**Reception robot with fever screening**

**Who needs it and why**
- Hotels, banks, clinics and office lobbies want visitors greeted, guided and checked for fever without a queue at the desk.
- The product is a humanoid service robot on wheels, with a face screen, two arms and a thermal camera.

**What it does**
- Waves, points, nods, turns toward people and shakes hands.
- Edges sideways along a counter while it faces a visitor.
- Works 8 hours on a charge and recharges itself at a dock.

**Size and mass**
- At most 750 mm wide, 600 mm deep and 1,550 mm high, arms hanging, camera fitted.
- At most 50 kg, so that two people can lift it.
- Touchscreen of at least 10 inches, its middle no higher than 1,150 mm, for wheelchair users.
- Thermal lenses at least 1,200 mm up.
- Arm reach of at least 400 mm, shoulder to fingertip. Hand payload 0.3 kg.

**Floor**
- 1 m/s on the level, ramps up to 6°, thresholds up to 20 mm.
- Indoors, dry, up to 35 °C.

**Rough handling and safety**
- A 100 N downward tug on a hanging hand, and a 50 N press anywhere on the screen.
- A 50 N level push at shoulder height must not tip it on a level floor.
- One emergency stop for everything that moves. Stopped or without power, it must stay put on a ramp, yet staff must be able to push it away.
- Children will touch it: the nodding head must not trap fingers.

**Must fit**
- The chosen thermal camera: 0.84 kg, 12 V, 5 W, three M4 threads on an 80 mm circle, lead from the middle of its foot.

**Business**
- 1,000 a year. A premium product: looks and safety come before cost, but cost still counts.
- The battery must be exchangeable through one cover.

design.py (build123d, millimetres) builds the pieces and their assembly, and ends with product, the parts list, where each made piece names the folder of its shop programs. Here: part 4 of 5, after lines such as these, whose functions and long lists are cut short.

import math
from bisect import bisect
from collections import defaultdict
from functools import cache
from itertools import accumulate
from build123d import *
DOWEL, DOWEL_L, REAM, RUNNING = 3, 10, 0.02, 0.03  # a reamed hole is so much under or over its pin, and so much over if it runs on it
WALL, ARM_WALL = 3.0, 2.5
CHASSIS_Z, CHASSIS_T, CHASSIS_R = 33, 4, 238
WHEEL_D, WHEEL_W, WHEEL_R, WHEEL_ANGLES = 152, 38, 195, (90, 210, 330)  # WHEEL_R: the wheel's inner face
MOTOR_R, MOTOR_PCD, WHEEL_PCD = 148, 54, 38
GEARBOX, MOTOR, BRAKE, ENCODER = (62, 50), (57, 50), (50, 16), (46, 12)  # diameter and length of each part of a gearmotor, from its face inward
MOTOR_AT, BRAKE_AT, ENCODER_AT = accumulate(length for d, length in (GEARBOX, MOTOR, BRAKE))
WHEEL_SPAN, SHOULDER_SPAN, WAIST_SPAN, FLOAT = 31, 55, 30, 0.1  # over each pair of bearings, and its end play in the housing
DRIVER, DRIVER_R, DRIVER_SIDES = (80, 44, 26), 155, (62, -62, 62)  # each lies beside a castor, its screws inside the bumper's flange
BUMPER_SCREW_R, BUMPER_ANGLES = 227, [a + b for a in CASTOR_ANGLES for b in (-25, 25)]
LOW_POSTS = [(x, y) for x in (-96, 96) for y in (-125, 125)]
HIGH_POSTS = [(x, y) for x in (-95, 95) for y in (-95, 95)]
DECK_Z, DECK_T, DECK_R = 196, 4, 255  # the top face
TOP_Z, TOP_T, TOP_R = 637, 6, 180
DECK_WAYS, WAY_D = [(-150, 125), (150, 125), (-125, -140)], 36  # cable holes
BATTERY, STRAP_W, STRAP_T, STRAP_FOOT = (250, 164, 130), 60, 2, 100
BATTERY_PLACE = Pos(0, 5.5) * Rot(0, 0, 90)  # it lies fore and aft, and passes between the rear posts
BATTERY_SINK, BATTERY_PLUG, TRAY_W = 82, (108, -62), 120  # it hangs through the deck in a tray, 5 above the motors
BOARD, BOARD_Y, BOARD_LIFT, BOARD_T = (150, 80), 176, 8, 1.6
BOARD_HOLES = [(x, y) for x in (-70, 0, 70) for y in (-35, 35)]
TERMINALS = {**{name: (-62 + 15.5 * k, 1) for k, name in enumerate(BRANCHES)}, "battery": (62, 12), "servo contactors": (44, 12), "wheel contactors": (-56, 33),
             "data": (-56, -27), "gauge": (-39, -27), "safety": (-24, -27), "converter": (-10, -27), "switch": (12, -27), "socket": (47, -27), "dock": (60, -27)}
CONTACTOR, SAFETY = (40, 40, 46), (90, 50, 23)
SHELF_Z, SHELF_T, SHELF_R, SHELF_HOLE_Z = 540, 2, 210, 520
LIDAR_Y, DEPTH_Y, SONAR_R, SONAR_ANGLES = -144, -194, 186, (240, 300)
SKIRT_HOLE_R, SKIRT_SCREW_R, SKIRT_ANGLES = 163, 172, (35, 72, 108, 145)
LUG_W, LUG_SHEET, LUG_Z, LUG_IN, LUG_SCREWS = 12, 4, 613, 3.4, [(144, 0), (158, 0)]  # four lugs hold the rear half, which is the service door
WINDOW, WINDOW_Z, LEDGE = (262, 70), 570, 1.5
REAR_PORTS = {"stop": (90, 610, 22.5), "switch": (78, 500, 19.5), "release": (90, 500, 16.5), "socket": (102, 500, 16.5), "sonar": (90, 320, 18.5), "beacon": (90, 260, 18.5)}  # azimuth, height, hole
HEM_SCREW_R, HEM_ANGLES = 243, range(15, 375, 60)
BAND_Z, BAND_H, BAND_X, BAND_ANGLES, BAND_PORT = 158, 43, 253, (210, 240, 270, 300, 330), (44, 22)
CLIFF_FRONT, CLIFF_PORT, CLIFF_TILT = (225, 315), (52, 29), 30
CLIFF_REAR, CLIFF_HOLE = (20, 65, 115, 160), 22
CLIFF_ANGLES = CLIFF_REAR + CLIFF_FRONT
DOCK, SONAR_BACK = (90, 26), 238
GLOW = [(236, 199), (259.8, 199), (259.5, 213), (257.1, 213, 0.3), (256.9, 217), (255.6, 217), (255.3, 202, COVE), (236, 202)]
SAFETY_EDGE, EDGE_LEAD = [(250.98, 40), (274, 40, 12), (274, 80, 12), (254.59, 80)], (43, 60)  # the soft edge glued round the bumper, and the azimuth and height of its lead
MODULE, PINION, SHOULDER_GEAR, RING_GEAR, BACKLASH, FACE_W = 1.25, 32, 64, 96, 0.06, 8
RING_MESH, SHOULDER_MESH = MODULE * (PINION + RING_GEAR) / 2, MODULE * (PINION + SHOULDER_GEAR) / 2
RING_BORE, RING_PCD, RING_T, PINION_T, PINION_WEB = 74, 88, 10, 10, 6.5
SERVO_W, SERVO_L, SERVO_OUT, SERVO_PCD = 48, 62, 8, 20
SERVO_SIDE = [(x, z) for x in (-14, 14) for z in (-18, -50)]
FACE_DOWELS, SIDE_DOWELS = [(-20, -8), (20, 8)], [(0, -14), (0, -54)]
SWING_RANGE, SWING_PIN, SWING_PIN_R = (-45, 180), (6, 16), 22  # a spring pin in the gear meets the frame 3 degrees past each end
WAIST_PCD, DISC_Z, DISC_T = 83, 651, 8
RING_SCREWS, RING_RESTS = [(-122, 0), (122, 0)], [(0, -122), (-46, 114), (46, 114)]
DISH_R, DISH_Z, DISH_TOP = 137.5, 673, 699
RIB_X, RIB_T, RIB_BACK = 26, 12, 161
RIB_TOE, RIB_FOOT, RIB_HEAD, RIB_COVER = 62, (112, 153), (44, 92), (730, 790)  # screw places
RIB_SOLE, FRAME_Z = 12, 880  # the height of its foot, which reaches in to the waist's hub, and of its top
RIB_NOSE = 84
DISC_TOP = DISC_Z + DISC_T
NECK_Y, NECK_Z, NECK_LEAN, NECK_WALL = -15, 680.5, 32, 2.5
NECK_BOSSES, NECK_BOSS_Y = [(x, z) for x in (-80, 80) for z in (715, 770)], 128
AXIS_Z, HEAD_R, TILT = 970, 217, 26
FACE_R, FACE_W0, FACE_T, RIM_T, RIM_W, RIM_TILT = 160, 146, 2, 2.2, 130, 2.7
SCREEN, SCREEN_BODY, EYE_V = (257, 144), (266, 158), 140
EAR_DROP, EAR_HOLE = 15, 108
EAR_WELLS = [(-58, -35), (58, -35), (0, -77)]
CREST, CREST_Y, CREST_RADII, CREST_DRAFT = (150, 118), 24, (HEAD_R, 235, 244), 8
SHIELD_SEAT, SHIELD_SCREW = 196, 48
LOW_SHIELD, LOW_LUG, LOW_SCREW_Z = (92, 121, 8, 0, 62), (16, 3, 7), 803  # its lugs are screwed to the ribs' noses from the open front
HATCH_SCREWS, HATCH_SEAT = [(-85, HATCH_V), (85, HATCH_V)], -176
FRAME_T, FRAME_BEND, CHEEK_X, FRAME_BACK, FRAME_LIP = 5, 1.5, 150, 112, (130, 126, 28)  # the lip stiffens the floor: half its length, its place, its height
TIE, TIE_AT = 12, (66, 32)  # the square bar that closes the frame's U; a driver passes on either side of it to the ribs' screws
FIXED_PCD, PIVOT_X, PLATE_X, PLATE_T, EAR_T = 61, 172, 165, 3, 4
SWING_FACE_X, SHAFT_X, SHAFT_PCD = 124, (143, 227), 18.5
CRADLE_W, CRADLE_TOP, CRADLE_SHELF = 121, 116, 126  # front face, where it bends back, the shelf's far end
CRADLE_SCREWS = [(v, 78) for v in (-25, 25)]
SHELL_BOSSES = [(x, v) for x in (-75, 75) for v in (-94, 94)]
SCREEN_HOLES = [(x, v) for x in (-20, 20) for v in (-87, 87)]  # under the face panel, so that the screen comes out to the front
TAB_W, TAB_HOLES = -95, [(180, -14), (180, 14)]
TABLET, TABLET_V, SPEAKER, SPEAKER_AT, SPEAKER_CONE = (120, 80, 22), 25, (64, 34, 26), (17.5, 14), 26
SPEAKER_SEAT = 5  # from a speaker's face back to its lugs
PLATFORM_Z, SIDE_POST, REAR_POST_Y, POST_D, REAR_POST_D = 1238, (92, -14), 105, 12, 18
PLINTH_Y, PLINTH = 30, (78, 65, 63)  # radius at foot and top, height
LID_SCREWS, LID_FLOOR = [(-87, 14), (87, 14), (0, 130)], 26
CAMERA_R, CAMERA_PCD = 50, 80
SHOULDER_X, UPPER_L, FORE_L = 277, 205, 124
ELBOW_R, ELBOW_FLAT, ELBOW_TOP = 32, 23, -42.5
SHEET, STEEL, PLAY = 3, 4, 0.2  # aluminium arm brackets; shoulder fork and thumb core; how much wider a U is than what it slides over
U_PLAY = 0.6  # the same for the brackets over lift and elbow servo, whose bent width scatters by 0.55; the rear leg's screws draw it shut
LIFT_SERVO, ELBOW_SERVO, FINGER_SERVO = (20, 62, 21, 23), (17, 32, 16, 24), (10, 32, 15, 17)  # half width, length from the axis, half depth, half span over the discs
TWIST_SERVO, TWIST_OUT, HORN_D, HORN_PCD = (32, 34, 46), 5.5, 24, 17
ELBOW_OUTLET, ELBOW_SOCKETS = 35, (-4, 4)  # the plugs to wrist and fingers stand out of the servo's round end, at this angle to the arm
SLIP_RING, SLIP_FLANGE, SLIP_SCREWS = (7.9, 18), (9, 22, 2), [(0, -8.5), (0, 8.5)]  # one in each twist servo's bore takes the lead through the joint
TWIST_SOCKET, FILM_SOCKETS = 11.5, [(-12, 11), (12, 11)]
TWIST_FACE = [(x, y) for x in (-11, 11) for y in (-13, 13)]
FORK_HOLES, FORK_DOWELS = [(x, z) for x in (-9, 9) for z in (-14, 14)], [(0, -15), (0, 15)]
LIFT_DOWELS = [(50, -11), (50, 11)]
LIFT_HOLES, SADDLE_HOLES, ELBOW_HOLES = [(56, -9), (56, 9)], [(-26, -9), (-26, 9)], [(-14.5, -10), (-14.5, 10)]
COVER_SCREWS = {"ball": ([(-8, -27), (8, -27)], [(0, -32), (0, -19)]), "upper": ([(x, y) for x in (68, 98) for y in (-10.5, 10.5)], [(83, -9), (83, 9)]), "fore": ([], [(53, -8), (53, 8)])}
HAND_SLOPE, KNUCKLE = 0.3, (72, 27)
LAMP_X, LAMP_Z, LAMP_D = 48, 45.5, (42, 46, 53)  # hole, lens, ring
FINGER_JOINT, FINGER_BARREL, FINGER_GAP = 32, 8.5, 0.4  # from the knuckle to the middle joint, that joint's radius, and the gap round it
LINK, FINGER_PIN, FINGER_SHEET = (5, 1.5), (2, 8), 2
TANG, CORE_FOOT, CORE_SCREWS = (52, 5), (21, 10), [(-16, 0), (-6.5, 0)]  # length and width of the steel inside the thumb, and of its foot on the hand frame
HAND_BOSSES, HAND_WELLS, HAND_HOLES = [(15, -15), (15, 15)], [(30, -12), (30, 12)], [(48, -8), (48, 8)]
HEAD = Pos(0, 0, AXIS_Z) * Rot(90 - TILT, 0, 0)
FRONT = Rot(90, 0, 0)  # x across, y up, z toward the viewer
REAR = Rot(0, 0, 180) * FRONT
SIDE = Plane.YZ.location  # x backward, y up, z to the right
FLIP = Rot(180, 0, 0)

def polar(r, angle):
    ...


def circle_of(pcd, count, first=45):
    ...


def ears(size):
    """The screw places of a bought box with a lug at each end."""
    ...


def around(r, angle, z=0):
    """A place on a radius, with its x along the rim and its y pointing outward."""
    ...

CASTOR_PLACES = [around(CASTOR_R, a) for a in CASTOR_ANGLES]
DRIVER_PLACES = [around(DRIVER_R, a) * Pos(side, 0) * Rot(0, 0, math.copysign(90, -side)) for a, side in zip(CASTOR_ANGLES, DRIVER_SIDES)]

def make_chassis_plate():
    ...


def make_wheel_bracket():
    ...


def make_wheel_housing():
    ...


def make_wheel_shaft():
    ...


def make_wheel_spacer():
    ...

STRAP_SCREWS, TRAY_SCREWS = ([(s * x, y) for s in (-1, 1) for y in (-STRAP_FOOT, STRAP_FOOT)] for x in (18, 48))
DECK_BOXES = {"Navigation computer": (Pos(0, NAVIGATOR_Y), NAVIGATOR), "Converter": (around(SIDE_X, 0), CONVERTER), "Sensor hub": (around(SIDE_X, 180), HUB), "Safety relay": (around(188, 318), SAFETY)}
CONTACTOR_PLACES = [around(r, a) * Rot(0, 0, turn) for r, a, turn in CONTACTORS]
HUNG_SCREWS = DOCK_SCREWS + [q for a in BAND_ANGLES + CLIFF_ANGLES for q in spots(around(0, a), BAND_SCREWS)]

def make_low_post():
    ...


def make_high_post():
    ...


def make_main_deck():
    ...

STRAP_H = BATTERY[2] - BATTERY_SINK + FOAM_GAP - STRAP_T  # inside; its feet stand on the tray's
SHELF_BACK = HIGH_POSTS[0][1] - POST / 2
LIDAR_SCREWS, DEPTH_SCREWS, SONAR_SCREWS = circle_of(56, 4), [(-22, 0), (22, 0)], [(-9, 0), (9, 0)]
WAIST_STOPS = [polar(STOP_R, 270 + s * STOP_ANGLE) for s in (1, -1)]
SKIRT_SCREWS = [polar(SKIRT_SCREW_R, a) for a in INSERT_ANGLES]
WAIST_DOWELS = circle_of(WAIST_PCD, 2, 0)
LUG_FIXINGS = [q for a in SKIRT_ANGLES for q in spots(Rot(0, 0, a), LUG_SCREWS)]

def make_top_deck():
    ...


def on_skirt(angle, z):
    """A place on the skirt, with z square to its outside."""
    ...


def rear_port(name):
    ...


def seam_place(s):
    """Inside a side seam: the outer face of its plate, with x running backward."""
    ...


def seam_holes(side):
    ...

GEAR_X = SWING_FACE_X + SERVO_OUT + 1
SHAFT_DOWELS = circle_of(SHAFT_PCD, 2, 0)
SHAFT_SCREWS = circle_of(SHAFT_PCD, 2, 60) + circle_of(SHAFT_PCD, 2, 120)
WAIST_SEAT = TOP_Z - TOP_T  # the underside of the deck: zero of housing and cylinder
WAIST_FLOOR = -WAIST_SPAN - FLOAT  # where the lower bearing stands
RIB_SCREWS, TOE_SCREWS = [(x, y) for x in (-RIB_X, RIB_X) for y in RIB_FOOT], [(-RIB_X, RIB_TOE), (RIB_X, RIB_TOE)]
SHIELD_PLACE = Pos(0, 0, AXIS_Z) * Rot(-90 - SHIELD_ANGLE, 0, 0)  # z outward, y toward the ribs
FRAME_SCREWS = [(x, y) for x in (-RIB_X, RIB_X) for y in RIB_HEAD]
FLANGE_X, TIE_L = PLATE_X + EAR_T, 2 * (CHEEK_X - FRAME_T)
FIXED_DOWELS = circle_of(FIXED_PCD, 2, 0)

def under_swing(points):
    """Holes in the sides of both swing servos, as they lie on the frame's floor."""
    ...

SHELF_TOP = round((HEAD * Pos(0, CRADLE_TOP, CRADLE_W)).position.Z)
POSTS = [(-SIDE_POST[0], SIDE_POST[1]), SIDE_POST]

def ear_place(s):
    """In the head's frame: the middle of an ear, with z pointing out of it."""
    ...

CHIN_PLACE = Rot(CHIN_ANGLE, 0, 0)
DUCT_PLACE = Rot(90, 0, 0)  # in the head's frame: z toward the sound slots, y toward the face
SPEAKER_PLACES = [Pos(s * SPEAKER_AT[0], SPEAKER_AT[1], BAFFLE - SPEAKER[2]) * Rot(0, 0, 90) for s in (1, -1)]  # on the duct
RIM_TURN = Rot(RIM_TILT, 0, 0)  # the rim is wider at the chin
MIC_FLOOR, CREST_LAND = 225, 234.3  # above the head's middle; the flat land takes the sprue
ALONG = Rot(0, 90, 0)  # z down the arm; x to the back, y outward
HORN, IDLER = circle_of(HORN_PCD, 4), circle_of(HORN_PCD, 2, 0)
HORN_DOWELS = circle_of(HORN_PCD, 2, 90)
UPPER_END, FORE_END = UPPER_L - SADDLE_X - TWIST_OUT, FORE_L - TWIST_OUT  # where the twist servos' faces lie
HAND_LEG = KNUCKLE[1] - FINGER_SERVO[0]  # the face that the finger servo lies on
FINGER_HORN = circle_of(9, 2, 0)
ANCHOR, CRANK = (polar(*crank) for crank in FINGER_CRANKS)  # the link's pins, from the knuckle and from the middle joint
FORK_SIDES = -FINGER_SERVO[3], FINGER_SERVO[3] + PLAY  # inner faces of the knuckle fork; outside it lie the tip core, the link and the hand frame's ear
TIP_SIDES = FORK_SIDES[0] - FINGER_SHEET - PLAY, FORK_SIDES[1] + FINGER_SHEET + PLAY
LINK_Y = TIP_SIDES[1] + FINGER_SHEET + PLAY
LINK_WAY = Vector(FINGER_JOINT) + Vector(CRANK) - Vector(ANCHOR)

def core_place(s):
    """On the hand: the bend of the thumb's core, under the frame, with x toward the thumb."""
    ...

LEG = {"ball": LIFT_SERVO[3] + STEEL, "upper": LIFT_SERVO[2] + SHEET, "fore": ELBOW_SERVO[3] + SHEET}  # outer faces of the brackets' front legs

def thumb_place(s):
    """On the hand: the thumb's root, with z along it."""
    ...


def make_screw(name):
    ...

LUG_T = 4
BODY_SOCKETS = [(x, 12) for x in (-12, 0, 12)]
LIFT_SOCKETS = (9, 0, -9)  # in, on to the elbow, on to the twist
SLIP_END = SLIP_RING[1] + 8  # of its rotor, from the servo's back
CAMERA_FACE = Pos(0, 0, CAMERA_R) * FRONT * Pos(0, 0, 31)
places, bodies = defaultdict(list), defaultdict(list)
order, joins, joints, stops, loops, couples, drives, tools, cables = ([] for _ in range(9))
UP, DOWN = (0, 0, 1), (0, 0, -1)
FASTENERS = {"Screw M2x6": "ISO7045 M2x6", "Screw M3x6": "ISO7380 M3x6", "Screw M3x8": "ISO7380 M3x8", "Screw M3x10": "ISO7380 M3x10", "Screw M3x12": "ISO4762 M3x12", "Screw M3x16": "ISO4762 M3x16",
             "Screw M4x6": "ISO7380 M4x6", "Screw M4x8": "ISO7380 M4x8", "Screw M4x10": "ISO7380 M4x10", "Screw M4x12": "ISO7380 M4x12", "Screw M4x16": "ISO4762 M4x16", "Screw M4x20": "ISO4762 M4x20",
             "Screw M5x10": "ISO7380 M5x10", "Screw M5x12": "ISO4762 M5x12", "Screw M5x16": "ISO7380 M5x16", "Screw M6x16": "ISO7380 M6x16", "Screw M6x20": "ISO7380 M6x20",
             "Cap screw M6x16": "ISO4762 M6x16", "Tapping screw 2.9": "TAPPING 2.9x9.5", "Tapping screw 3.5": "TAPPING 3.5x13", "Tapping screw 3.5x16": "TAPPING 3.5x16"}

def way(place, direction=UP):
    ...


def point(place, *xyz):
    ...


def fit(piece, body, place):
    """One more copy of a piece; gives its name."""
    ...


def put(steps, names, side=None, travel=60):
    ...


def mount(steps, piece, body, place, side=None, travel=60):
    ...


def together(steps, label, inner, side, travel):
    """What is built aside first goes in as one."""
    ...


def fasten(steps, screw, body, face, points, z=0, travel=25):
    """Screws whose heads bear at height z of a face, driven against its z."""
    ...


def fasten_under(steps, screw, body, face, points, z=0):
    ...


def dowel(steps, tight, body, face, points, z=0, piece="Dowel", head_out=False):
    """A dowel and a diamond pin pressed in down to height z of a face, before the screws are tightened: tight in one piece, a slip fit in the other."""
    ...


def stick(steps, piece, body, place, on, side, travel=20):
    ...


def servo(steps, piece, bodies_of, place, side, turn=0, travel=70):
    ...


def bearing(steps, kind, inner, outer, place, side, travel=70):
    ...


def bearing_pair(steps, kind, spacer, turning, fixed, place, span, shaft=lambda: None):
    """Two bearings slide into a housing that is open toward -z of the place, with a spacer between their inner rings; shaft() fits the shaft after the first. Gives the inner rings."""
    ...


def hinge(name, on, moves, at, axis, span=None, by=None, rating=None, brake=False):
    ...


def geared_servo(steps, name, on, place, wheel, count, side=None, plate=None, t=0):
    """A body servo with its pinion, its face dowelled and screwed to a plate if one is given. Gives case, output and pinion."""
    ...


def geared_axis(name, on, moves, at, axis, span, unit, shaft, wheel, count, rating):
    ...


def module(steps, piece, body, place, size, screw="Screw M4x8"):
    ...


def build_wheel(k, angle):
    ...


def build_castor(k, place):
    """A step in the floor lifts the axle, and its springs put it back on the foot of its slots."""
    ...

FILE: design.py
def build_base():
    floor, deck = CHASSIS_Z + CHASSIS_T, Pos(0, 0, DECK_Z)
    mount(order, "Chassis plate", "base", Pos(0, 0, CHASSIS_Z))
    wheels = [build_wheel(k + 1, a) for k, a in enumerate(WHEEL_ANGLES)]
    for k, (castor, driver) in enumerate(zip(CASTOR_PLACES, DRIVER_PLACES), 1):
        build_castor(k, Pos(0, 0, floor) * castor)
        module(order, "Wheel driver", "base", Pos(0, 0, floor) * driver, DRIVER)
    put(order, [fit("Low post", "base", Pos(x, y, floor)) for x, y in LOW_POSTS], UP)
    fasten_under(order, "Screw M6x16", "base", Pos(), LOW_POSTS, CHASSIS_Z)
    plate = mount(steps := [], "Main deck", "base", Pos(0, 0, DECK_Z - DECK_T))
    put(steps, pressed := [fit("Standoff", "base", Pos(x, y + BOARD_Y, DECK_Z - DECK_T)) for x, y in BOARD_HOLES], DOWN, 20)
    joins.extend([name, plate, "press"] for name in pressed)
    mount(steps, "Battery tray", "base", deck * BATTERY_PLACE, UP, 100)
    fasten(steps, "Screw M4x6", "base", deck * BATTERY_PLACE, TRAY_SCREWS, STRAP_T)
    put(steps, [fit("High post", "base", Pos(x, y, DECK_Z)) for x, y in HIGH_POSTS], UP)
    fasten_under(steps, "Cap screw M6x16", "base", Pos(), HIGH_POSTS, DECK_Z - DECK_T)
    hung = Pos(0, 0, DECK_Z - DECK_T)
    put(steps, [fit("Open sonar", "base", hung * around(0, a)) for a in BAND_ANGLES], DOWN)
    put(steps, [fit("Floor sensor", "base", hung * around(0, a)) for a in CLIFF_ANGLES], DOWN)
    mount(steps, "Dock contact block", "base", hung, DOWN)
    fasten(steps, "Screw M3x8", "base", deck, HUNG_SCREWS)
    together(order, "main deck", steps, UP, 100)
    fasten(order, "Cap screw M6x16", "base", deck, LOW_POSTS)
    put(order, [fit("Deck grommet", "base", hung * Pos(x, y)) for x, y in DECK_WAYS], UP, 15)
    mount(order, "Power board", "base", board := deck * Pos(0, BOARD_Y, BOARD_LIFT), UP)
    fasten(order, "Screw M3x6", "base", board, BOARD_HOLES, BOARD_T)
    for piece, (place, size) in DECK_BOXES.items():
        module(order, piece, "base", deck * place, size)
    for place in CONTACTOR_PLACES:
        module(order, "Contactor", "base", deck * place, CONTACTOR)
    hem = mount(order, "Hem", "base", Pos(), UP, 560)
    stick(order, "Sensor band", "base", Pos(), hem, (0, -1, 0), 220)
    bumper = mount(order, "Bumper", "base", Pos(), DOWN, 110)
    fasten_under(order, "Screw M4x8", "base", Pos(), [polar(BUMPER_SCREW_R, a) for a in BUMPER_ANGLES], CHASSIS_Z - WALL)
    stick(order, "Safety edge", "base", Pos(), bumper, DOWN, 110)
    ring = mount(order, "Light ring", "base", Pos(), UP, 450)
    fasten(order, "Screw M4x10", "base", Pos(), [polar(HEM_SCREW_R, a) for a in HEM_ANGLES], GLOW[-1][1])
    stick(order, "Skirt LED strip", "base", Pos(0, 0, GLOW[-1][1]), ring, UP, 450)
    mount(steps := [], "Sensor shelf", "base", shelf := Pos(0, 0, SHELF_Z))
    for piece, place, screws in [("Lidar", Pos(0, LIDAR_Y), LIDAR_SCREWS), ("Depth camera", Pos(0, DEPTH_Y), DEPTH_SCREWS), *(("Closed sonar", around(SONAR_R, a), SONAR_SCREWS) for a in SONAR_ANGLES)]:
        mount(steps, piece, "base", shelf * place, UP)
        fasten_under(steps, "Screw M3x8", "base", shelf * place, screws, -SHELF_T)
    together(order, "sensor shelf", steps, (0, -1, 0), 60)
    fasten(order, "Screw M4x12", "base", FRONT, [(x, SHELF_HOLE_Z) for x, y in HIGH_POSTS if y < 0], SHELF_T - SHELF_BACK)
    return wheels

def build_waist():
    seat, wheel = Pos(0, 0, WAIST_SEAT), Pos(0, 0, DISC_Z - RING_T)
    mount(steps := [], "Waist housing", "base", seat)
    rings = bearing_pair(steps, "6810", "Waist spacer", "torso", "base", seat * Pos(0, 0, -FLOAT) * FLIP, WAIST_SPAN)
    deck = mount(steps, "Top deck", "base", seat, UP)
    dowel(steps, deck, "base", seat, WAIST_DOWELS, TOP_T)
    fasten(steps, "Screw M4x12", "base", seat, circle_of(WAIST_PCD, 4), TOP_T)
    put(steps, [fit("Skirt lug", "base", Rot(0, 0, a)) for a in SKIRT_ANGLES], DOWN, 30)
    fasten_under(steps, "Screw M4x10", "base", seat, LUG_FIXINGS, -LUG_SHEET)
    put(steps, [fit("Stop post", "base", Pos(x, y, TOP_Z)) for x, y in WAIST_STOPS], UP, 15)
    shaft = seat * Pos(0, RING_MESH)
    unit = geared_servo(steps, "waist", "base", shaft, wheel, RING_GEAR, DOWN, deck, TOP_T)
    disc = mount(rotor := [], "Turning disc", "torso", Pos(0, 0, DISC_Z))
    put(rotor, [fit("Neck rib", "torso", Pos(x, 0) * SIDE) for x in (-RIB_X, RIB_X)], UP)
    fasten_under(rotor, "Screw M6x16", "torso", Pos(), RIB_SCREWS, DISC_Z)
    fasten(rotor, "Screw M6x20", "torso", Pos(), TOE_SCREWS, DISC_TOP + RIB_SOLE)
    cylinder = mount(rotor, "Waist cylinder", "torso", seat, UP, 80)
    ring = mount(rotor, "Ring gear", "torso", wheel, DOWN)
    fasten(rotor, "Screw M4x20", "torso", Pos(), circle_of(RING_PCD, 6, 0), DISC_TOP + 4)
    together(steps, "turning disc", rotor, UP, 60)  # the press backs up the lower inner ring through the housing's lip
    joins.extend([name, cylinder, "press"] for name in rings)
    joins.append([mount(steps, "Circlip 50", "torso", seat * Pos(0, 0, WAIST_FLOOR - 2), DOWN, 10), cylinder, "snap"])
    together(order, "waist", steps, UP, 80)
    fasten(order, "Screw M6x16", "base", Pos(), HIGH_POSTS, TOP_Z)
    geared_axis("waist", "base", "torso", seat.position, UP, (-45, 45), unit, shaft, ring, RING_GEAR, (16, 30, 60))
    front = mount(steps := [], "Skirt front", "base", Pos())
    put(steps, inserts := [fit("Insert", "base", Pos(x, y, TOP_Z) * FLIP) for x, y in SKIRT_SCREWS], DOWN, 10)
    joins.extend([name, front, "press"] for name in inserts)
    for s in (1, -1):
        mount(steps, "Seam plate", "base", seam_place(s), way(seam_place(s), DOWN), 10)
    for place, d in seam_holes(-1):
        fasten(steps, "Screw M4x8", "base", place, [(0, 0)])
    stick(steps, "Sensor window", "base", Pos(), front, (0, -1, 0), 80)
    together(order, "front skirt", steps, (0, -1, 0), 300)
    fasten_under(order, "Screw M4x10", "base", Pos(), SKIRT_SCREWS, WAIST_SEAT)
    stick(order, "Dish LED ring", "torso", Pos(0, 0, DISC_TOP), disc, UP, 100)
    order.append({"put": [band := fit("Waist ring", "torso", Pos())], "path": [[0, 0, 120], [0, 4, 0], [0, 0, 130]]})
    order.append({"put": [fit("Tapping screw 3.5x16", "torso", Pos(x, y, DISC_Z) * FLIP) for x, y in RING_SCREWS], "path": [[0, 0, -80], [0, 400, 0]]})
    mount(order, "Neck front", "torso", Pos(), (0, -1, 0), 200)
    joins.append([dish := fit("Waist dish", "torso", Pos(0, 0, DISH_Z)), band, "glue"])
    order.append({"put": [dish], "path": [[0, 0, 9], [0, -300, 0]]})
    stick(order, "Waist trim", "torso", Pos(), band, (0, -1, 0), 200)


SIDES = {"left": 1, "right": -1}  # the robot's own


def outward(s):
    """On the shoulder axis, with z pointing out to that side."""
    return Pos(0, 0, AXIS_Z) * Rot(0, 0, 90 - 90 * s) * SIDE


def build_head():
    mount(order, "Head rear", "head", HEAD, (0, -0.33, 0.944), 160)
    for piece, place, angle in (("Neck shield", SHIELD_PLACE, 15), ("Lower neck shield", Pos(0, 0, AXIS_Z), -15)):
        order.append({"put": [fit(piece, "torso", place)], "turn": {"at": [0, 0, AXIS_Z], "axis": [1, 0, 0], "angle": angle}, "from": way(HEAD), "travel": 300})
    order.append({"put": [fit("Screw M4x8", "torso", SHIELD_PLACE * Pos(x, SHIELD_SCREW, SHIELD_SEAT + 2.5)) for x in (-RIB_X, RIB_X)], "path": [[30 * v for v in way(SHIELD_PLACE)], [0, 100, 0]]})
    fasten(order, "Screw M4x10", "torso", FRONT, [(x, LOW_SCREW_Z) for x in (-RIB_X, RIB_X)], LOW_LUG[1] - RIB_NOSE, 260)
    mount(order, "Neck rear", "torso", Pos(), (0, 1, 0), 200)
    fasten(order, "Screw M4x8", "torso", REAR, [(x, z) for x in (-RIB_X, RIB_X) for z in RIB_COVER], RIB_BACK + NECK_WALL)
    fasten(order, "Tapping screw 3.5", "torso", REAR, NECK_BOSSES, NECK_BOSS_Y + NECK_WALL)
    frame = mount(steps := [], "Head frame", "torso", Pos(0, 0, AXIS_Z))
    mount(steps, "Frame tie", "torso", outward(1) * Pos(*TIE_AT, -TIE_L / 2), UP)
    for s in SIDES.values():
        fasten(steps, "Screw M5x16", "torso", outward(s), [(s * TIE_AT[0], TIE_AT[1])], CHEEK_X)
    ears_at = {s: HEAD * Rot(0, 0, 90 - 90 * s) for s in (1, -1)}
    wheel, shaft = ears_at[1] * SIDE * Rot(0, 0, 90) * Pos(0, 0, PLATE_X - RING_T), outward(1) * Pos(RING_MESH, 0, CHEEK_X - FRAME_T)
    unit = geared_servo(steps, "nod", "torso", shaft, wheel, RING_GEAR, (-1, 0, 0), frame, FRAME_T)
    swings = []
    for side, s in SIDES.items():
        axis, shoulder = outward(s), side + " shoulder"
        out, back, cheek, turned = way(axis), way(axis, DOWN), axis * Pos(0, 0, CHEEK_X), axis * Rot(0, 0, 90)
        place, gear_at = axis * Pos(0, -SHOULDER_MESH, SWING_FACE_X), turned * Pos(0, 0, GEAR_X)
        fixed = mount(inner := [], "Fixed shaft", "torso", cheek)
        rings = bearing_pair(inner, "6805", "Shoulder spacer", shoulder, "torso", cheek, SHOULDER_SPAN, lambda: mount(inner, "Shoulder shaft", shoulder, turned * Pos(0, 0, SHAFT_X[0]), out, 80))
        spindle = f"Shoulder shaft-{len(swings) + 1}"
        joins.extend([ring, spindle, "press"] for ring in rings)
        together(steps, side + " shoulder bearing", inner, out, 30)
        dowel(steps, frame, "torso", cheek * FLIP, FIXED_DOWELS, FRAME_T)
        fasten_under(steps, "Screw M4x12", "torso", cheek, circle_of(FIXED_PCD, 4), -FRAME_T)
        swing = geared_servo(inner := [], side + " swing", "torso", place, gear_at, SHOULDER_GEAR)
        mount(steps, "Servo shim", "torso", Rot(0, 0, 90 - 90 * s) * Pos(SWING_FACE_X, 0, FRAME_Z + FRAME_T), UP, 20)
        together(steps, side + " swing servo", inner, (0, -1, 0), 80)
        dowel(steps, frame, "torso", FLIP, [(x, y) for x, y in under_swing(SIDE_DOWELS) if x * s > 0], -FRAME_Z)
        fasten_under(steps, "Screw M4x12", "torso", Pos(), [(x, y) for x, y in under_swing(SERVO_SIDE) if x * s > 0], FRAME_Z)
        gear_name = mount(inner := [], "Shoulder gear", shoulder, gear_at)
        joins.append([mount(inner, "Stop pin", shoulder, gear_at * Pos(SWING_PIN_R, 0), out, 20), gear_name, "press"])
        steps.extend([{"group": side + " gear", "steps": inner}, {"put": [f"@{side} gear"], "path": [[-8 * s, 0, 0], [0, 0, 100]]}])
        dowel(steps, spindle, shoulder, turned * Pos(0, 0, SHAFT_X[0]) * FLIP, SHAFT_DOWELS, DOWEL_L / 2, head_out=True)
        fasten_under(steps, "Screw M3x16", shoulder, gear_at, SHAFT_SCREWS)
        joins.append([mount(steps, "Cable liner", shoulder, gear_at, out, 100), spindle, "glue"])
        swings.append((side + " swing", "torso", shoulder, (s * SHOULDER_X, 0, AXIS_Z), (-1, 0, 0), SWING_RANGE, swing, place, gear_name, SHOULDER_GEAR, (10.5, 20, 90)))
        pivot = ears_at[s] * SIDE * Rot(0, 0, 90)
        flange = mount(inner := [], "Pivot flange", "head", pivot * Pos(0, 0, FLANGE_X))
        rings = bearing(inner, "6810", "torso", "head", axis * Pos(0, 0, PIVOT_X), out)
        joins.extend([[rings[0], fixed, "press"], [rings[1], flange, "press"]])
        mount(inner, "Ear plate", "head", ears_at[s], back)
        if s > 0:
            ring = mount(inner, "Ring gear", "head", wheel, back)
        fasten(inner, "Screw M4x16", "head", pivot, circle_of(RING_PCD, 6, 0), FLANGE_X + 5)
        if s < 0:
            put(inner, [fit("Nut M4", "head", pivot * Pos(x, y, PLATE_X - 3.2)) for x, y in circle_of(RING_PCD, 6, 0)], back, 15)
        together(steps, side + " pivot", inner, out, 80)
        joins.append([mount(steps, "Circlip 50", "torso", axis * Pos(0, 0, PIVOT_X + 7), out, 55), fixed, "snap"])
    together(order, "head frame", steps, way(HEAD), 260)
    fasten(order, "Cap screw M6x16", "torso", Pos(), FRAME_SCREWS, FRAME_Z + FRAME_T)
    fasten_under(order, "Screw M4x8", "head", HEAD, [(s * x, v) for s in (1, -1) for x, v in TAB_HOLES], TAB_W - WALL)
    geared_axis("nod", "torso", "head", (0, 0, AXIS_Z), (1, 0, 0), (-15, 15), unit, shaft, ring, RING_GEAR, (16, 30, 60))
    for swing in swings:
        geared_axis(*swing)

    ahead, behind = way(HEAD), CRADLE_W - PLATE_T
    shell = mount(steps := [], "Head front", "head", HEAD)
    stick(steps, "Face camera", "head", HEAD * Pos(0, EYE_V, FACE_W0 - WALL), shell, way(HEAD, DOWN))
    duct = mount(inner := [], "Sound duct", "head", slots := HEAD * DUCT_PLACE)
    for place in SPEAKER_PLACES:
        mount(inner, "Speaker", "head", slots * place, way(slots, DOWN), 40)
        fasten_under(inner, "Tapping screw 2.9", "head", slots * place, ears(SPEAKER), SPEAKER[2] - SPEAKER_SEAT - LUG_T)
    joins.append([stick(inner, "Duct gasket", "head", slots, duct, way(slots)), shell, "glue"])
    steps.extend([{"group": "speakers", "steps": inner}, {"put": ["@speakers"], "path": [way(slots, (0, 0, -15)), way(slots, (0, -100, 0))]}])
    mount(inner := [], "Screen cradle", "head", HEAD)
    mount(inner, "Grommet", "head", Pos(0, CREST_Y, SHELF_TOP - PLATE_T), UP, 10)
    together(steps, "cradle", inner, way(HEAD, DOWN), 200)
    fasten_under(steps, "Tapping screw 3.5", "head", HEAD, SHELL_BOSSES, behind)
    mount(steps, "Touchscreen", "head", HEAD * Pos(0, 0, CRADLE_W), ahead)
    fasten(steps, "Screw M3x8", "head", HEAD, SCREEN_HOLES, CRADLE_W + LUG_T)
    module(steps, "Screen computer", "head", HEAD * Pos(0, TABLET_V, behind) * FLIP, TABLET, "Screw M3x8")
    mask = stick(steps, "Face panel", "head", HEAD * Pos(0, 0, FACE_W0), shell, ahead)
    joins.append([stick(steps, "Cover glass", "head", HEAD * Pos(0, 0, FACE_W0 + FACE_T), mask, ahead), "Touchscreen-1", "glue"])  # by a clear, peelable film
    stick(steps, "Face rim", "head", HEAD * RIM_TURN, shell, ahead, 40)
    pane = mount(inner := [], "Chin window", "head", chin := HEAD * CHIN_PLACE)
    stick(inner, "Range sensor", "head", chin, pane, way(chin, DOWN))
    together(steps, "chin", inner, way(chin), 20)
    joins.append([pane, shell, "glue"])
    middle = Pos(0, 0, AXIS_Z)
    collar = stick(steps, "Crest", "head", middle, shell, UP)
    stick(steps, "Microphone array", "head", middle * Pos(0, CREST_Y, MIC_FLOOR), collar, UP)
    stick(steps, "Microphone cap", "head", middle, collar, UP)
    for x, y in POSTS:
        stick(steps, "Post collar", "head", middle * Pos(x, y) * Rot(0, 0, math.degrees(math.atan2(y, x))), shell, UP)
    put(steps, [fit("Platform post", "head", Pos(x, y, SHELF_TOP)) for x, y in POSTS], UP, 70)
    mount(steps, "Cable post", "head", Pos(0, REAR_POST_Y, SHELF_TOP), UP)
    fasten_under(steps, "Screw M5x12", "head", Pos(), POSTS, SHELF_TOP - PLATE_T)
    fasten_under(steps, "Hollow screw", "head", Pos(), [(0, REAR_POST_Y)], SHELF_TOP - PLATE_T)
    together(order, "face", steps, ahead, 200)
    mount(order, "Head hatch", "head", HEAD, way(HEAD, DOWN))
    fasten_under(order, "Tapping screw 3.5", "head", HEAD, HATCH_SCREWS, HATCH_SEAT - 2.5)
    for s in SIDES.values():
        ear = HEAD * ear_place(s)
        fasten(order, "Screw M4x8", "head", ears_at[s] * SIDE, CRADLE_SCREWS, FLANGE_X + PLAY + PLATE_T)
        stick(order, "Ear rim", "head", ear, shell, way(ear), 40)
        disc = mount(order, "Ear disc", "head", ear, way(ear), 70)
        fasten(order, "Screw M4x8", "head", ear, [(w, v + EAR_DROP) for w, v in EAR_WELLS], FLANGE_X + 2.5)
        stick(order, "Ear cone", "head", ear, disc, way(ear))


def build_platform():
    top = Pos(0, 0, PLATFORM_Z)
    mount(order, "Platform tray", "head", top, UP)
    fasten(order, "Screw M5x12", "head", top, POSTS, WALL)
    fasten(order, "Hollow screw", "head", top, [(0, REAR_POST_Y)], WALL)
    mount(steps := [], "Platform lid", "head", top)
    camera = top * Pos(0, PLINTH_Y, PLINTH[2])
    put(steps, both := [fit("Thermal camera", "head", camera), fit("Thermal camera face", "head", camera * CAMERA_FACE)], UP)
    joins.append([*both, "glue"])  # the camera comes with its glass front bonded in
    fasten_under(steps, "Screw M4x8", "head", camera, circle_of(CAMERA_PCD, 3, 90), -WALL)
    together(order, "camera", steps, UP, 40)
    fasten(order, "Tapping screw 2.9", "head", top, LID_SCREWS, LID_FLOOR + 2.5)


def arm_place(s):
    return Plane((s * SHOULDER_X, 0, AXIS_Z), x_dir=DOWN, z_dir=(0, -1, 0)).location


def hand_place(s):
    return Plane((s * SHOULDER_X, 0, AXIS_Z - UPPER_L - FORE_L), x_dir=DOWN, z_dir=(s, 0, 0)).location


def build_arm(side, s):
    top, hand, name = arm_place(s), hand_place(s), side.capitalize()
    shoulder, upper, elbow, fore, palm, fingers = (f"{side} {link}" for link in ("shoulder", "upper arm", "elbow", "forearm", "hand", "fingers"))
    mid, front, rear, out = top * Pos(UPPER_L, 0), (0, -1, 0), (0, 1, 0), (s, 0, 0)

    def twist(steps, on, moves, face):
        pair = servo(steps, "Twist servo", (on, moves), face * Rot(0, 0, 90 - 90 * s), None)
        steps[-1]["path"] = [[0, 0, TWIST_OUT + SHEET + 1], [70 * s, 0, 0]]
        fasten(steps, "Screw M3x8", on, face, [(y, x) for x, y in TWIST_FACE], SHEET)
        back = face * Pos(0, 0, -TWIST_SERVO[2])
        put(steps, [fit("Slip ring", on, back), rotor := fit("Slip ring rotor", moves, back)], UP, 30)
        joins.append([rotor, pair[1], "press"])
        fasten_under(steps, "Screw M2x6", on, back, SLIP_SCREWS, -SLIP_FLANGE[2])
        return pair

    def both_sides(steps, screw, body, place, points, z, behind=None, play=U_PLAY):
        fasten(steps, screw, body, place, points, z)
        fasten_under(steps, screw, body, place, behind or points, -z - play)

    def cover(piece, body, place, toward, film, film_place):
        if not film_place:
            return mount(order, piece, body, place, toward)
        shell = mount(steps := [], piece, body, place)
        stick(steps, film, body, film_place, shell, [-v for v in toward], 40)
        together(order, piece.lower(), steps, toward, 60)
        return shell

    def covers(link, label, body, place, film=None, films=(None, None)):
        inside, outside = ([(x, s * y) for x, y in row] for row in COVER_SCREWS[link])
        first = cover(f"{name} {label} front", body, place, front, film, films[0])
        if inside:
            fasten_under(order, "Tapping screw 2.9", body, place, inside, LEG[link] - (STEEL if link == "ball" else SHEET))
        else:
            fasten(order, "Screw M3x6", body, place, outside, LEG[link] + ARM_WALL)
        second = cover(f"{name} {label} rear", body, place, rear, film, films[1])
        fasten_under(order, "Screw M3x6", body, place, outside, -LEG[link] - U_PLAY - ARM_WALL)
        return first, second

    fork = mount(order, "Shoulder fork", shoulder, top * Rot(0, 0, 90 - 90 * s), out)
    dowel(order, fork, shoulder, outward(s), [(z, x) for x, z in FORK_DOWELS], SHAFT_X[1] + STEEL)
    fasten(order, "Screw M4x10", shoulder, outward(s), [(z, x) for x, z in FORK_HOLES], SHAFT_X[1] + STEEL)
    frame = mount(steps := [], "Upper arm frame", upper, top)
    turn = twist(steps, upper, elbow, face := top * Pos(UPPER_END, 0) * ALONG)
    lift = servo(steps, "Lift servo", (upper, shoulder), top, UP)
    dowel(steps, frame, upper, top, LIFT_DOWELS, LEG["upper"], "Pull dowel")
    both_sides(steps, "Screw M3x8", upper, top, LIFT_HOLES, LEG["upper"])
    mount(steps, "Elbow saddle", elbow, mid, DOWN)
    fasten(steps, "Screw M3x8", elbow, face, HORN, TWIST_OUT + SHEET)
    bend = servo(steps, "Elbow servo", (elbow, fore), mid * Rot(0, 0, 180), DOWN)
    both_sides(steps, "Screw M3x8", elbow, mid, SADDLE_HOLES, ELBOW_SERVO[2] + SHEET)
    mount(steps, "Elbow cover", elbow, mid, front)
    mount(steps, "Elbow cover", elbow, mid * FLIP, rear)
    both_sides(steps, "Screw M3x8", elbow, mid, ELBOW_HOLES, ELBOW_SERVO[2] + ARM_WALL, play=0)
    together(order, side + " upper arm", steps, out, 70)
    dowel(order, fork, shoulder, top, HORN_DOWELS, LEG["ball"], "Pull dowel")
    both_sides(order, "Screw M3x10", shoulder, top, HORN, LEG["ball"], IDLER)

    frame = mount(steps := [], "Forearm frame", fore, mid)
    wrist = twist(steps, fore, palm, face := mid * Pos(FORE_END, 0) * ALONG)
    bracket = mount(steps, "Hand frame", palm, hand, DOWN)
    fasten(steps, "Screw M3x8", palm, face, HORN, TWIST_OUT + SHEET)
    knuckle = hand * Pos(KNUCKLE[0], 0, KNUCKLE[1])
    curl = servo(steps, "Finger servo", (palm, fingers), knuckle * FRONT * Rot(0, 0, 180), out)
    fasten_under(steps, "Screw M3x8", palm, hand, HAND_HOLES, HAND_LEG - SHEET)
    tips, link, middle, across = side + " fingertips", side + " finger link", knuckle * Pos(FINGER_JOINT, 0), way(hand, (0, 1, 0))
    for core, piece, body, place in (("Knuckle fork", "Fingers", fingers, knuckle), ("Tip core", "Fingertips", tips, middle)):
        insert = mount(inner := [], core, body, place)
        joins.append([mount(inner, piece, body, place, DOWN, 40), insert, "overmould"])
        together(steps, body, inner, DOWN, 40)
        if body == fingers:
            both_sides(steps, "Screw M2x6", fingers, knuckle * FRONT, FINGER_HORN, FINGER_SERVO[3] + FINGER_SHEET, play=PLAY)
    anchor, crank = knuckle * Pos(ANCHOR[0], 0, ANCHOR[1]), middle * Pos(CRANK[0], 0, CRANK[1])
    mount(steps, "Finger link", link, anchor * Pos(0, LINK_Y + LINK[1]) * FRONT * Rot(0, 0, math.degrees(math.atan2(LINK_WAY.Y, LINK_WAY.X))), (-s, 0, 0), 25)
    for body, tight, place, y in ((tips, insert, middle, FORK_SIDES[0]), (tips, insert, middle, FORK_SIDES[1]), (tips, insert, crank, TIP_SIDES[1]), (palm, bracket, anchor, LINK_Y)):
        pin = place * Pos(0, y) * Rot(math.copysign(90, -y), 0, 0)  # each stands out at its outer end, to be pulled by
        joins.append([mount(steps, "Finger pin", body, pin, way(pin), 20), tight, "press"])
    core = mount(steps, "Thumb core", palm, hand * core_place(s), (-s, 0, 0), 20)
    fasten(steps, "Screw M3x8", palm, hand * core_place(s), CORE_SCREWS, STEEL / 2 + SHEET)
    back = mount(steps, "Hand back", palm, hand, out)
    fasten_under(steps, "Tapping screw 2.9", palm, hand, HAND_BOSSES, HAND_LEG - SHEET)
    lens = mount(inner := [], "Hand lens", palm, lamp := hand * Pos(LAMP_X, 0, LAMP_Z))
    stick(inner, "Hand LED", palm, lamp * Pos(0, 0, -1.6), lens, (-s, 0, 0))
    together(steps, side + " hand light", inner, out, 10)
    joins.append([lens, back, "glue"])
    stick(steps, "Lens ring", palm, lamp, back, out)
    steps.append({"put": [inside := fit("Palm", palm, hand)], "path": [[-3 * s, 0, 0], [-12 * s, 0, 6], [-50 * s, 0, 0]]})
    fasten_under(steps, "Screw M3x6", palm, hand, HAND_WELLS, HAND_LEG - SHEET - ARM_WALL)
    stick(steps, f"{name} thumb", palm, hand * thumb_place(s), core, way(hand * thumb_place(s)), 60)
    together(order, side + " forearm", steps, DOWN, 60)
    dowel(order, frame, fore, mid, HORN_DOWELS, LEG["fore"], "Pull dowel")
    both_sides(order, "Screw M3x8", fore, mid, HORN, LEG["fore"], IDLER)

    halves = covers("upper", "upper arm", upper, top, "Upper arm touch film", (top, None) if s > 0 else (None, top * FLIP))
    stick(order, "Upper arm pad", upper, top * Rot(90 - 90 * s, 0, 0), halves[0], out)
    covers("ball", "shoulder", shoulder, top)
    halves = covers("fore", "forearm", fore, mid, "Forearm touch film", (mid, mid * FLIP))
    pads = ["Forearm pad", "Mirrored forearm pad"][::s]
    stick(order, pads[0], fore, mid, halves[0], front)
    stick(order, pads[1], fore, mid * FLIP, halves[1], rear)

    hinge(side + " lift", shoulder, upper, top.position, (0, -s, 0), (0, 100), lift, (10, 16, 90))
    hinge(side + " twist", upper, elbow, mid.position, (0, 0, s), (-90, 90), turn, (3, 6, 150))
    hinge(side + " elbow", elbow, fore, mid.position, (0, s, 0), (0, 94), bend, (4, 7, 120))  # the controller raises the arm clear of the skirt before it folds the elbow or turns the thumb inward
    hinge(side + " wrist", fore, palm, hand.position, (0, 0, s), (-90, 90), wrist, (3, 6, 150))
    hinge(side + " fingers", palm, fingers, knuckle.position, across, (0, 70), curl, (0.5, 1, 90))
    hinge(tips, fingers, tips, middle.position, across)
    hinge(link, palm, link, anchor.position, across)
    loops.append({"between": [link, tips], "at": list(crank.position), "axis": across})
    tools.append({"on": inside, "at": point(hand, KNUCKLE[0], 0, 0), "payload_kg": 0.3})


def close_up():
    """The battery goes in last, from the back, and the rear skirt closes on six screws."""
    tray = Pos(0, 0, DECK_Z + STRAP_T) * BATTERY_PLACE
    order.append({"put": [fit("Battery", "base", Pos(0, 0, DECK_Z - BATTERY_SINK) * BATTERY_PLACE)], "path": [[0, 0, BATTERY_SINK + 100], [0, 400, 0]]})
    strap = mount(steps := [], "Battery strap", "base", tray)
    for y in (-62, 62):
        stick(steps, "Foam pad", "base", tray * Pos(0, y, STRAP_H), strap, DOWN, 60)
    order.extend([{"group": "strap", "steps": steps}, {"put": ["@strap"], "path": [[0, 0, 140], [0, 35, 0], [400, 0, 0]]}])
    for s in (1, -1):
        order.append({"put": [fit("Screw M4x8", "base", tray * Pos(x, y, STRAP_T)) for x, y in STRAP_SCREWS if y * s < 0], "path": [[0, 0, 160], [60 * s, 0, 0], [0, 400, 0]]})
    mount(steps := [], "Skirt rear", "base", Pos())
    for name, piece in (("stop", "Stop button"), ("switch", "Power switch"), ("release", "Brake release"), ("socket", "Charging socket"), ("sonar", "Rear sonar"), ("beacon", "Dock receiver")):
        port, reach = rear_port(name), (REAR_PORTS[name][2] + 5.5) / 2 / math.cos(math.pi / 6)
        mount(steps, piece, "base", port, way(port))
        mount(steps, piece + " nut", "base", port * Pos(0, 0, -WALL - reach ** 2 / 440 - 4), way(port, DOWN), 40)
    together(order, "rear skirt", steps, (0, 1, 0), 280)
    for a in SKIRT_ANGLES:
        fasten(order, "Screw M4x8", "base", on_skirt(a, LUG_Z), [(0, 0)])
    for place, d in seam_holes(1):
        fasten(order, "Screw M4x8", "base", place, [(0, 0)])


def copies(piece, part):
    return [place * part for place in places[piece]]


def screws(piece):
    return copies(piece, make_screw(FASTENERS[piece]))


# ---------------------------------------------------------------- cables

def cable(d, *route):
    """A cable through corners, each rounded to a radius of four diameters where there is room; a name in the route is the body that holds the corners after it, and after "slack" it hangs free."""
    corners, body = [], "base"
    for item in route:
        if isinstance(item, str):
            body = item
        else:
            corners.append((body, Vector(*item)))
    runs = [b - a for (_, a), (_, b) in zip(corners, corners[1:])]
    half_turns = [0, *(math.tan(math.radians(a.get_angle(b)) / 2) for a, b in zip(runs, runs[1:])), 0]
    through = [(*corners[0], runs[0])]
    for k, (body, at) in enumerate(corners[1:-1], 1):
        radius = min(4 * d, *((runs[j].length - 0.4) / max(half_turns[j] + half_turns[j + 1], 1e-6) for j in (k - 1, k)))
        reach = radius * half_turns[k]
        through += [(body, at - runs[k - 1].normalized() * reach, runs[k - 1]), (body, at + runs[k].normalized() * reach, runs[k])][:1 + (reach > 0.1)]
    through = [row for row in through if row[0] != "slack"] + [(*corners[-1], runs[-1])]
    kept = [row for row, following in zip(through, through[1:]) if (row[1] - following[1]).length > 1 or row is through[0]] + through[-1:]
    cables.append({"d": d, "finish": "black rubber", "through": [[body, [round(v, 1) for v in at], [round(v, 3) for v in heading.normalized()]] for body, at, heading in kept]})


def rise(at, z):
    """From a socket that faces up, to a height."""
    return [at, (at[0], at[1], z)]


def drop(at, z):
    return rise(at, z)[::-1]


def terminal(name):
    x, y = TERMINALS[name]
    return x, BOARD_Y + y, DECK_Z + BOARD_LIFT + BOARD_T

def socket(place, size, along):
    return point(place, along, 6 - size[1] / 2, size[2] - 3)


def deck_socket(piece, along):
    place, size = DECK_BOXES[piece]
    return socket(Pos(0, 0, DECK_Z) * place, size, along)


def way_down(k, dx, dy, high, low):
    """Through one of the main deck's holes."""
    x, y = DECK_WAYS[k]
    return [(x + dx, y + dy, high), (x + dx, y + dy, low)]


LANE = 280, 490  # the loom crosses the battery's way out only below the first height or above the second


def wire_base():
    floor, (low, high) = CHASSIS_Z + CHASSIS_T, LANE
    navigator, hub, converter, relay = (lambda x, piece=piece: deck_socket(piece, x) for piece in ("Navigation computer", "Sensor hub", "Converter", "Safety relay"))
    driver = lambda k, x: socket(Pos(0, 0, floor) * DRIVER_PLACES[k], DRIVER, x)
    outlet = lambda y: point(BATTERY_PLACE * Pos(*BATTERY_PLUG), 0, y, DECK_Z - BATTERY_SINK + BATTERY[2] - 4)
    cable(8, *rise(outlet(0), low - 4), *drop(terminal("battery"), low - 4))
    cable(3, *rise(outlet(16), low - 8), *drop(terminal("gauge"), low - 8))
    cable(6, *rise(terminal("wheel 1"), 245), (-90, 138, 245), *way_down(0, -7, 5, 245, 150), *drop(driver(1, 12), 150))
    cable(6, *rise(terminal("wheel 2"), 262), (-90, 138, 262), *way_down(0, 7, -7, 262, 160), (-125, -75, 160), (-125, -75, 122), (-72, -104, 98), *drop(driver(2, 12), 98))
    cable(6, *rise(terminal("wheel 3"), 245), (0, 166, 262), (70, 140, 262), *way_down(1, 0, 0, 262, 150), *drop(driver(0, -12), 150))
    for angle, k, s in zip(WHEEL_ANGLES, (1, 2, 0), (-1, -1, 1)):  # into the side of each motor's encoder cap, and of its brake
        cap = lambda y, z=WHEEL_D / 2: point(Rot(0, 0, angle), MOTOR_R - ENCODER_AT - ENCODER[1] / 2, y, z)
        brake = lambda y, z=WHEEL_D / 2: point(Rot(0, 0, angle), MOTOR_R - BRAKE_AT - BRAKE[1] / 2, y, z)
        cable(6, *rise(driver(k, 14 * s), 95), cap(80, 88), cap(45), cap(ENCODER[0] / 2))
        cable(3, *rise(driver(k, 5 * s), 104), brake(70, 102), brake(45), brake(BRAKE[0] / 2))
    cable(5, (30, SONAR_BACK, 172), (30, 195, 172), *way_down(1, -8, 8, 240, 172)[::-1], (80, 138, 240), *drop(terminal("dock"), 240))

    # each drive rail runs through two contactors of its own, which the safety relay holds in
    stud = lambda k, x, y=0, z=8: point(CONTACTOR_PLACES[k], x, y, DECK_Z + CONTACTOR[2] + z)
    coil, (x, y, z), top = (lambda k: stud(k, 0, -13, -3)), terminal("servo contactors"), low + 2
    cable(6, *rise((x, y - 3.6, z), top), *drop(stud(0, -10), top))
    cable(6, *rise(stud(0, 10), top), *drop(stud(1, 10), top))
    cable(6, *rise(stud(1, -10), top + 8), (100, 196, top + 8), *drop((x, y + 3.6, z), top - 4))
    cable(6, *rise(stud(0, -10), top + 8), (50, 214, top - 6), (-50, 214, top - 6), (-110, 196, top + 8), *drop(stud(2, 10), top + 8))
    cable(6, *rise(stud(2, -10), top), *drop(stud(3, -10), top))
    cable(6, *rise(stud(3, 10), top), *drop(terminal("wheel contactors"), top))
    cable(3.5, *rise(relay(-20), 300), *drop(coil(1), 300))
    cable(3.5, *rise(relay(-12), 305), (126, 120, 305), *drop(coil(0), 305))
    cable(3.5, *rise(relay(12), 310), (84, -135, 310), (-126, -135, 310), (-126, 120, 310), *drop(coil(3), 310))
    cable(3.5, *rise(relay(20), 315), (84, -141, 315), (-132, -141, 315), *drop(coil(2), 315))
    cable(4, *rise(terminal("safety"), 252), (-4, 137, 252), (118, 137, 252), (118, -60, 252), *drop(relay(4), 252))
    (angle, z), top = EDGE_LEAD, 320  # from the bumper's soft edge
    cable(2.5, (*polar(252.6, angle), z), (*polar(240, angle), z), (*polar(240, angle), 176), *way_down(1, 8, 9, top, 176)[::-1], *drop(relay(8), top))

    # the door's leads run down beside the rear posts
    behind = lambda name, depth=60: [point(rear_port(name), 0, 0, -d) for d in (34, depth)]
    cable(4, *behind("stop", 52), (108, 112, 560), (108, 112, 290), (134, 60, 290), *drop(relay(-4), 290))
    for name, s, z in (("switch", 1, 270), ("socket", -1, 268)):
        cable(4, *behind(name), (s * 96, 142, 455), (s * 96, 142, z), *drop(terminal(name), z))
    cable(3, *(point(rear_port(name), 0, 5, -d) for name, d in (("switch", 34), ("switch", 50), ("release", 50), ("release", 34))))
    cable(3, *behind("release", 70), *way_down(1, -9, -7, high, 135), *drop(driver(0, -5), 135))  # each driver passes the brake release on to the next
    cable(3, *rise(driver(0, 0), 135), (118, -142, 135), *drop(driver(2, 2), 135))
    cable(3, *rise(driver(2, 6), 128), (-125, -142, 128), *drop(driver(1, 0), 128))
    cable(3, *behind("sonar", 50), (-10, 200, low - 14), (-70, 220, low - 14), (-160, 160, low - 14), *drop(hub(0), low - 14))
    cable(3, *behind("beacon", 50), (-40, 212, 258), (-80, 218, 258), (-165, 160, 258), *drop(hub(2), 258))

    cable(5, *rise(terminal("converter"), low - 4), (10, 137, low - 4), (125, 138, low - 4), (140, 80, low - 4), *drop(converter(-20), low - 4))
    cable(4, *rise(converter(18), 272), (135, -135, 272), *drop(navigator(30), 272))
    cable(4, *rise(converter(6), 295), (140, -130, 295), (-140, -130, 295), *drop(hub(-3), 295))
    cable(4, *rise(terminal("data"), low - 4), (-140, 120, low - 4), (-140, -120, low - 4), *drop(navigator(-20), low - 4))
    cable(3, *rise(navigator(-30), 262), (-135, -125, 262), *drop(hub(-10), 262))
    cable(2.5, *rise(hub(20), 235), (-225, 30, 235), *drop((*polar(251, 172), GLOW[-1][1] + 2), 216))

    # the sensor shelf
    cable(4, (0, LIDAR_Y + 35, SHELF_Z + 12), (0, -75, SHELF_Z + 12), (0, -75, high), *drop(navigator(0), high))
    cable(4, (35, DEPTH_Y, SHELF_Z + 10), (58, DEPTH_Y, SHELF_Z + 10), (58, -75, SHELF_Z + 10), (58, -75, high), *drop(navigator(12), high))
    for angle, x, end in zip(SONAR_ANGLES, (-72, 72), (-5, -7)):
        cable(3, *((*polar(SONAR_R - r, angle), WINDOW_Z) for r in (8, 42)), (x, -70, WINDOW_Z), (x, -70, high + end), *drop(hub(end), high + end))

    # sonars and floor sensors under the deck, each passing the bus on to the next
    ear = lambda angle, x, r: point(around(r, angle, BAND_Z + 5), x, 0, 0)
    front, rear = sorted(BAND_ANGLES + CLIFF_FRONT), CLIFF_REAR[::-1]
    cable(3, *rise(hub(-16), 245), *way_down(2, 0, -6, 245, BAND_Z + 20), ear(front[0], 14, 195), ear(front[0], 14, SONAR_BACK))
    cable(3, *rise(hub(14), 240), *way_down(0, 4, 11, 240, BAND_Z + 20), ear(rear[0], -14, 195), ear(rear[0], -14, SONAR_BACK))
    for chain, x in ((front, 14), (rear, -14)):
        for a, b in zip(chain, chain[1:]):
            cable(3, ear(a, -x, SONAR_BACK), ear(a, -x, 212), ear(b, x, 212), ear(b, x, SONAR_BACK))


def up_the_post(name, z, x):
    """From the power board to the right rear post, and up beside it."""
    return [*rise(terminal(name), z), (-60, 152, z), (x, 118, z), (x, 118, LANE[1] + 10), (x, 60, LANE[1] + 10)]


def neck_way(x):
    """Up through the waist, under the dish and between the neck ribs, into the head frame."""
    return ["base", (x, 0, LANE[1] + 10), "torso", (x, 0, 682), (x, 110, 666), (x, 158, 665), (x, 157, 715), (x, 146, 770), (x, 142, 832), (x, 71, 858)]


def wire_torso():
    (first, off), _, (last, _) = BODY_SOCKETS
    cable(5, *up_the_post("waist", 232, -108), *drop((first, RING_MESH + off, WAIST_SEAT - SERVO_L + 4), LANE[1] + 10))
    nod = lambda y, x=CHEEK_X - FRAME_T - SERVO_L + 4: (x, RING_MESH + y, AXIS_Z + off)
    swing = lambda s, y, x=SWING_FACE_X - SERVO_L + 4: (s * x, y, AXIS_Z - SHOULDER_MESH + off)
    cable(6, *up_the_post("head", 256, -114), *neck_way(0), (0, 71, AXIS_Z + off), nod(first))
    cable(6, nod(last), nod(last, 30), (30, 45, 952), swing(1, last, 25), swing(1, last))
    cable(6, swing(1, 0), swing(-1, 0))
    cable(2.5, *rise(deck_socket("Sensor hub", 9), LANE[1]), (0, 11, LANE[1]), "torso", (0, 11, 676), *drop((-55, 40, DISC_TOP + 2), 676))

    plate = lambda x, w=CRADLE_W - PLATE_T - TABLET[2] + 3, v=TABLET_V + TABLET[1] / 2 - 6: point(HEAD, x, v, w)
    for x, end, source in ((13, 0, deck_socket("Converter", 12)), (-13, -7, deck_socket("Navigation computer", -10))):
        cable(5, *rise(source, LANE[1] + 10), *neck_way(x), (x, 71, 925), (end, 22, 960), "head", plate(end, 40), plate(end))
    cable(4, "head", plate(7), plate(7, 76), plate(7, 76, -40), plate(7, CRADLE_W + 4, -40))
    cable(2.5, "head", plate(-13), plate(-13, 80), plate(-4, 80, 90), plate(-4, 131, 90), plate(-4, 139.5, 118), plate(-4, 139.5, EYE_V - 8))
    cable(3, "head", plate(13), plate(13, 60), *drop((0, CREST_Y, AXIS_Z + MIC_FLOOR), 1100))
    cable(4, "head", plate(19), plate(19, 50), (0, REAR_POST_Y, 1085), (0, REAR_POST_Y, PLATFORM_Z + 29), *drop((0, PLINTH_Y, PLATFORM_Z + PLINTH[2] + 6), PLATFORM_Z + 36))
    for place, x in zip(SPEAKER_PLACES, (26, -26)):
        end = HEAD * DUCT_PLACE * place
        cable(2.5, "head", plate(x), plate(x, 78), plate(x, 78, -120), point(end, 0, 0, -22), point(end, 0, 0, 3))
    chin = HEAD * CHIN_PLACE
    cable(2.5, "head", plate(-19), plate(-19, 70), plate(-15, 70, -90), point(chin, 0, 0, HEAD_R - 45), point(chin, 0, 0, HEAD_R - 12))


def wire_arm(side, s):
    shoulder, upper, elbow, fore, hand = (f"{side} {link}" for link in ("shoulder", "upper arm", "elbow", "forearm", "hand"))
    at = lambda x, y, z=0: point(arm_place(s), x, s * y, z)
    low = lambda x, y, z=0: at(UPPER_L + x, y, z)
    palm = lambda *xyz: point(hand_place(s), *xyz)
    lift, bend, finger = LIFT_SERVO[1] - 3, 3 - ELBOW_SERVO[1], KNUCKLE[0] - FINGER_SERVO[1] + 3
    turn, wrist = UPPER_END - TWIST_SERVO[2], FORE_END - TWIST_SERVO[2]  # the twist servos' backs
    (inlet, middle, outlet), flange, beside = (s * z for z in LIFT_SOCKETS), SLIP_FLANGE[2], -s * TWIST_SOCKET

    # the turn over the lift servo unwinds as the arm rises
    cable(4, *up_the_post(side + " arm", 226 + 3 * s, -122 - 2.5 * s), *neck_way(6.5 * s), (6.5 * s, 71, 940), (s * 30, 0, AXIS_Z), shoulder, at(0, -33.5), at(-30, -33.5),
          "slack", at(-30, 29), upper, at(10, 29), at(25, 23.5), at(lift + 28, 25, inlet), at(lift + 28, 0, inlet), at(lift, 0, inlet))
    cable(3, upper, at(lift, 0, outlet), at(76, 0, outlet), at(86, 0, -17 * s), at(96, 0, beside), at(turn + 3, 0, beside))
    cable(3, upper, at(lift, 0, middle), at(76, 0), at(86, -5), at(96, 0), at(turn - flange, 0))
    cable(3, elbow, at(turn + SLIP_END, 0), low(bend, 0))

    # each lead leaves the elbow straight, and its loop in the forearm opens as the elbow folds
    grip, near = polar(ELBOW_R + 3, -ELBOW_OUTLET), -s * ELBOW_SOCKETS[1]
    leave = lambda z: [elbow, low(*polar(ELBOW_SERVO[0] - 3, -ELBOW_OUTLET), z), low(*grip, z), "slack", low(42, grip[1], z), fore, low(42, 28, z)]
    cable(3, *leave(near), low(55, 28, -21 * s), low(55, 0, beside), low(wrist + 3, 0, beside))
    cable(3, *leave(-near), low(60.5, 28, -near), low(60.5, 0, 0), low(wrist - flange, 0, 0))
    cable(3, hand, low(wrist + SLIP_END, 0), palm(15, 0, 0), palm(33, 0, KNUCKLE[1]), palm(finger, 0, KNUCKLE[1]))
    for y in (-0.7, 0.7):
        cable(1.2, hand, palm(finger, y, KNUCKLE[1] + 6.5), palm(32, y, KNUCKLE[1] + 6.5), palm(32, y, LAMP_Z - 1.6))
    for y in (-0.7, 0.7):  # two leads from each touch film to a switch input of the nearest twist servo
        cable(1.2, upper, *(at(x, v, 12 * s + y) for x, v in ((125, 31.2), (125, 24), (104, 24), (104, 11), (turn + 3, 11))))
        for z in (1, -1):
            cable(1.2, fore, low(24 + y, 9, 31.5 * z), low(26 + y, 30 - y, 26 * z), low(58, 32 - y, 20 * z), low(65, 11 - y, 12 * z), low(wrist + 3, 11 - y, 12 * z))


def wire_up():
    wire_base()
    wire_torso()
    for side, s in SIDES.items():
        wire_arm(side, s)


# ---------------------------------------------------------------- the product

GEARMOTOR = "brushless DC motor 24 V 100 W, 3000 rpm, geared 20:1, with encoder, 4 N m, and a spring-applied brake of 0.2 N m on the motor shaft, coil 24 V 4 W"
OMNI = "double-row omni wheel 152 x 38, 50 kg"
CASTOR = "sprung anti-tip castor with omni wheel 100 x 26, 20 travel, 150 N preload, 2.5 N/mm, 50 kg"
BODY_SERVO = "bus servo 24 V 40 W, geared 180:1, multi-turn absolute encoder, continuous rotation, 6 N m, 30 rpm"
LIFT = "bus servo 24 V 35 W, spur gears 350:1, 12-bit encoder, continuous rotation, 10 N m, 15 rpm"
ELBOW = "bus servo 24 V 18 W, spur gears 270:1, 12-bit encoder, continuous rotation, 4 N m, 20 rpm"
TWIST = "hollow-shaft bus servo 24 V 16 W, 220:1, 12-bit encoder, 200 degrees between built-in end stops, two current-limited 5 V switch inputs, 3 N m, 25 rpm"
FINGER = "micro bus servo 24 V 2 W, 300:1, continuous rotation, lamp output limited to 30 mA, 0.5 N m, 15 rpm"
CAPSULE = "flanged capsule slip ring 7.9 x 18, eight gold rings of 1 A (2 A for a second), leads with keyed plugs"
DOCKING = "dock contact block, two sprung gold-plated pads, 10 A"
THERMAL = "two-lens thermal turret camera 12 V 5 W"
B6810 = "ball bearing 6810-2Z C3 50x65x7"


def made(folder, material, finish):
    return {"folder": folder, "material": material, "finish": finish}


def unit(name, finish, material, grams, **more):
    return {"bought": name, "finish": finish, "material": material, "grams": grams} | more


if __name__ == "__main__":
    wheels = build_base()
    build_waist()
    build_head()
    for side, s in SIDES.items():
        build_arm(side, s)
    build_platform()
    close_up()
    wire_up()

    assembly = Compound(children=[
        *copies("Chassis plate", make_chassis_plate()),  # Chassis plate
        *copies("Wheel bracket", make_wheel_bracket()),  # Wheel bracket
        *copies("Wheel housing", make_wheel_housing()),  # Wheel housing
        *copies("Wheel shaft", make_wheel_shaft()),  # Wheel shaft
        *copies("Wheel spacer", make_wheel_spacer()),  # Wheel spacer
        *copies("Low post", make_low_post()),  # Low post
        *copies("High post", make_high_post()),  # High post
        *copies("Main deck", make_main_deck()),  # Main deck
        *copies("Top deck", make_top_deck()),  # Top deck
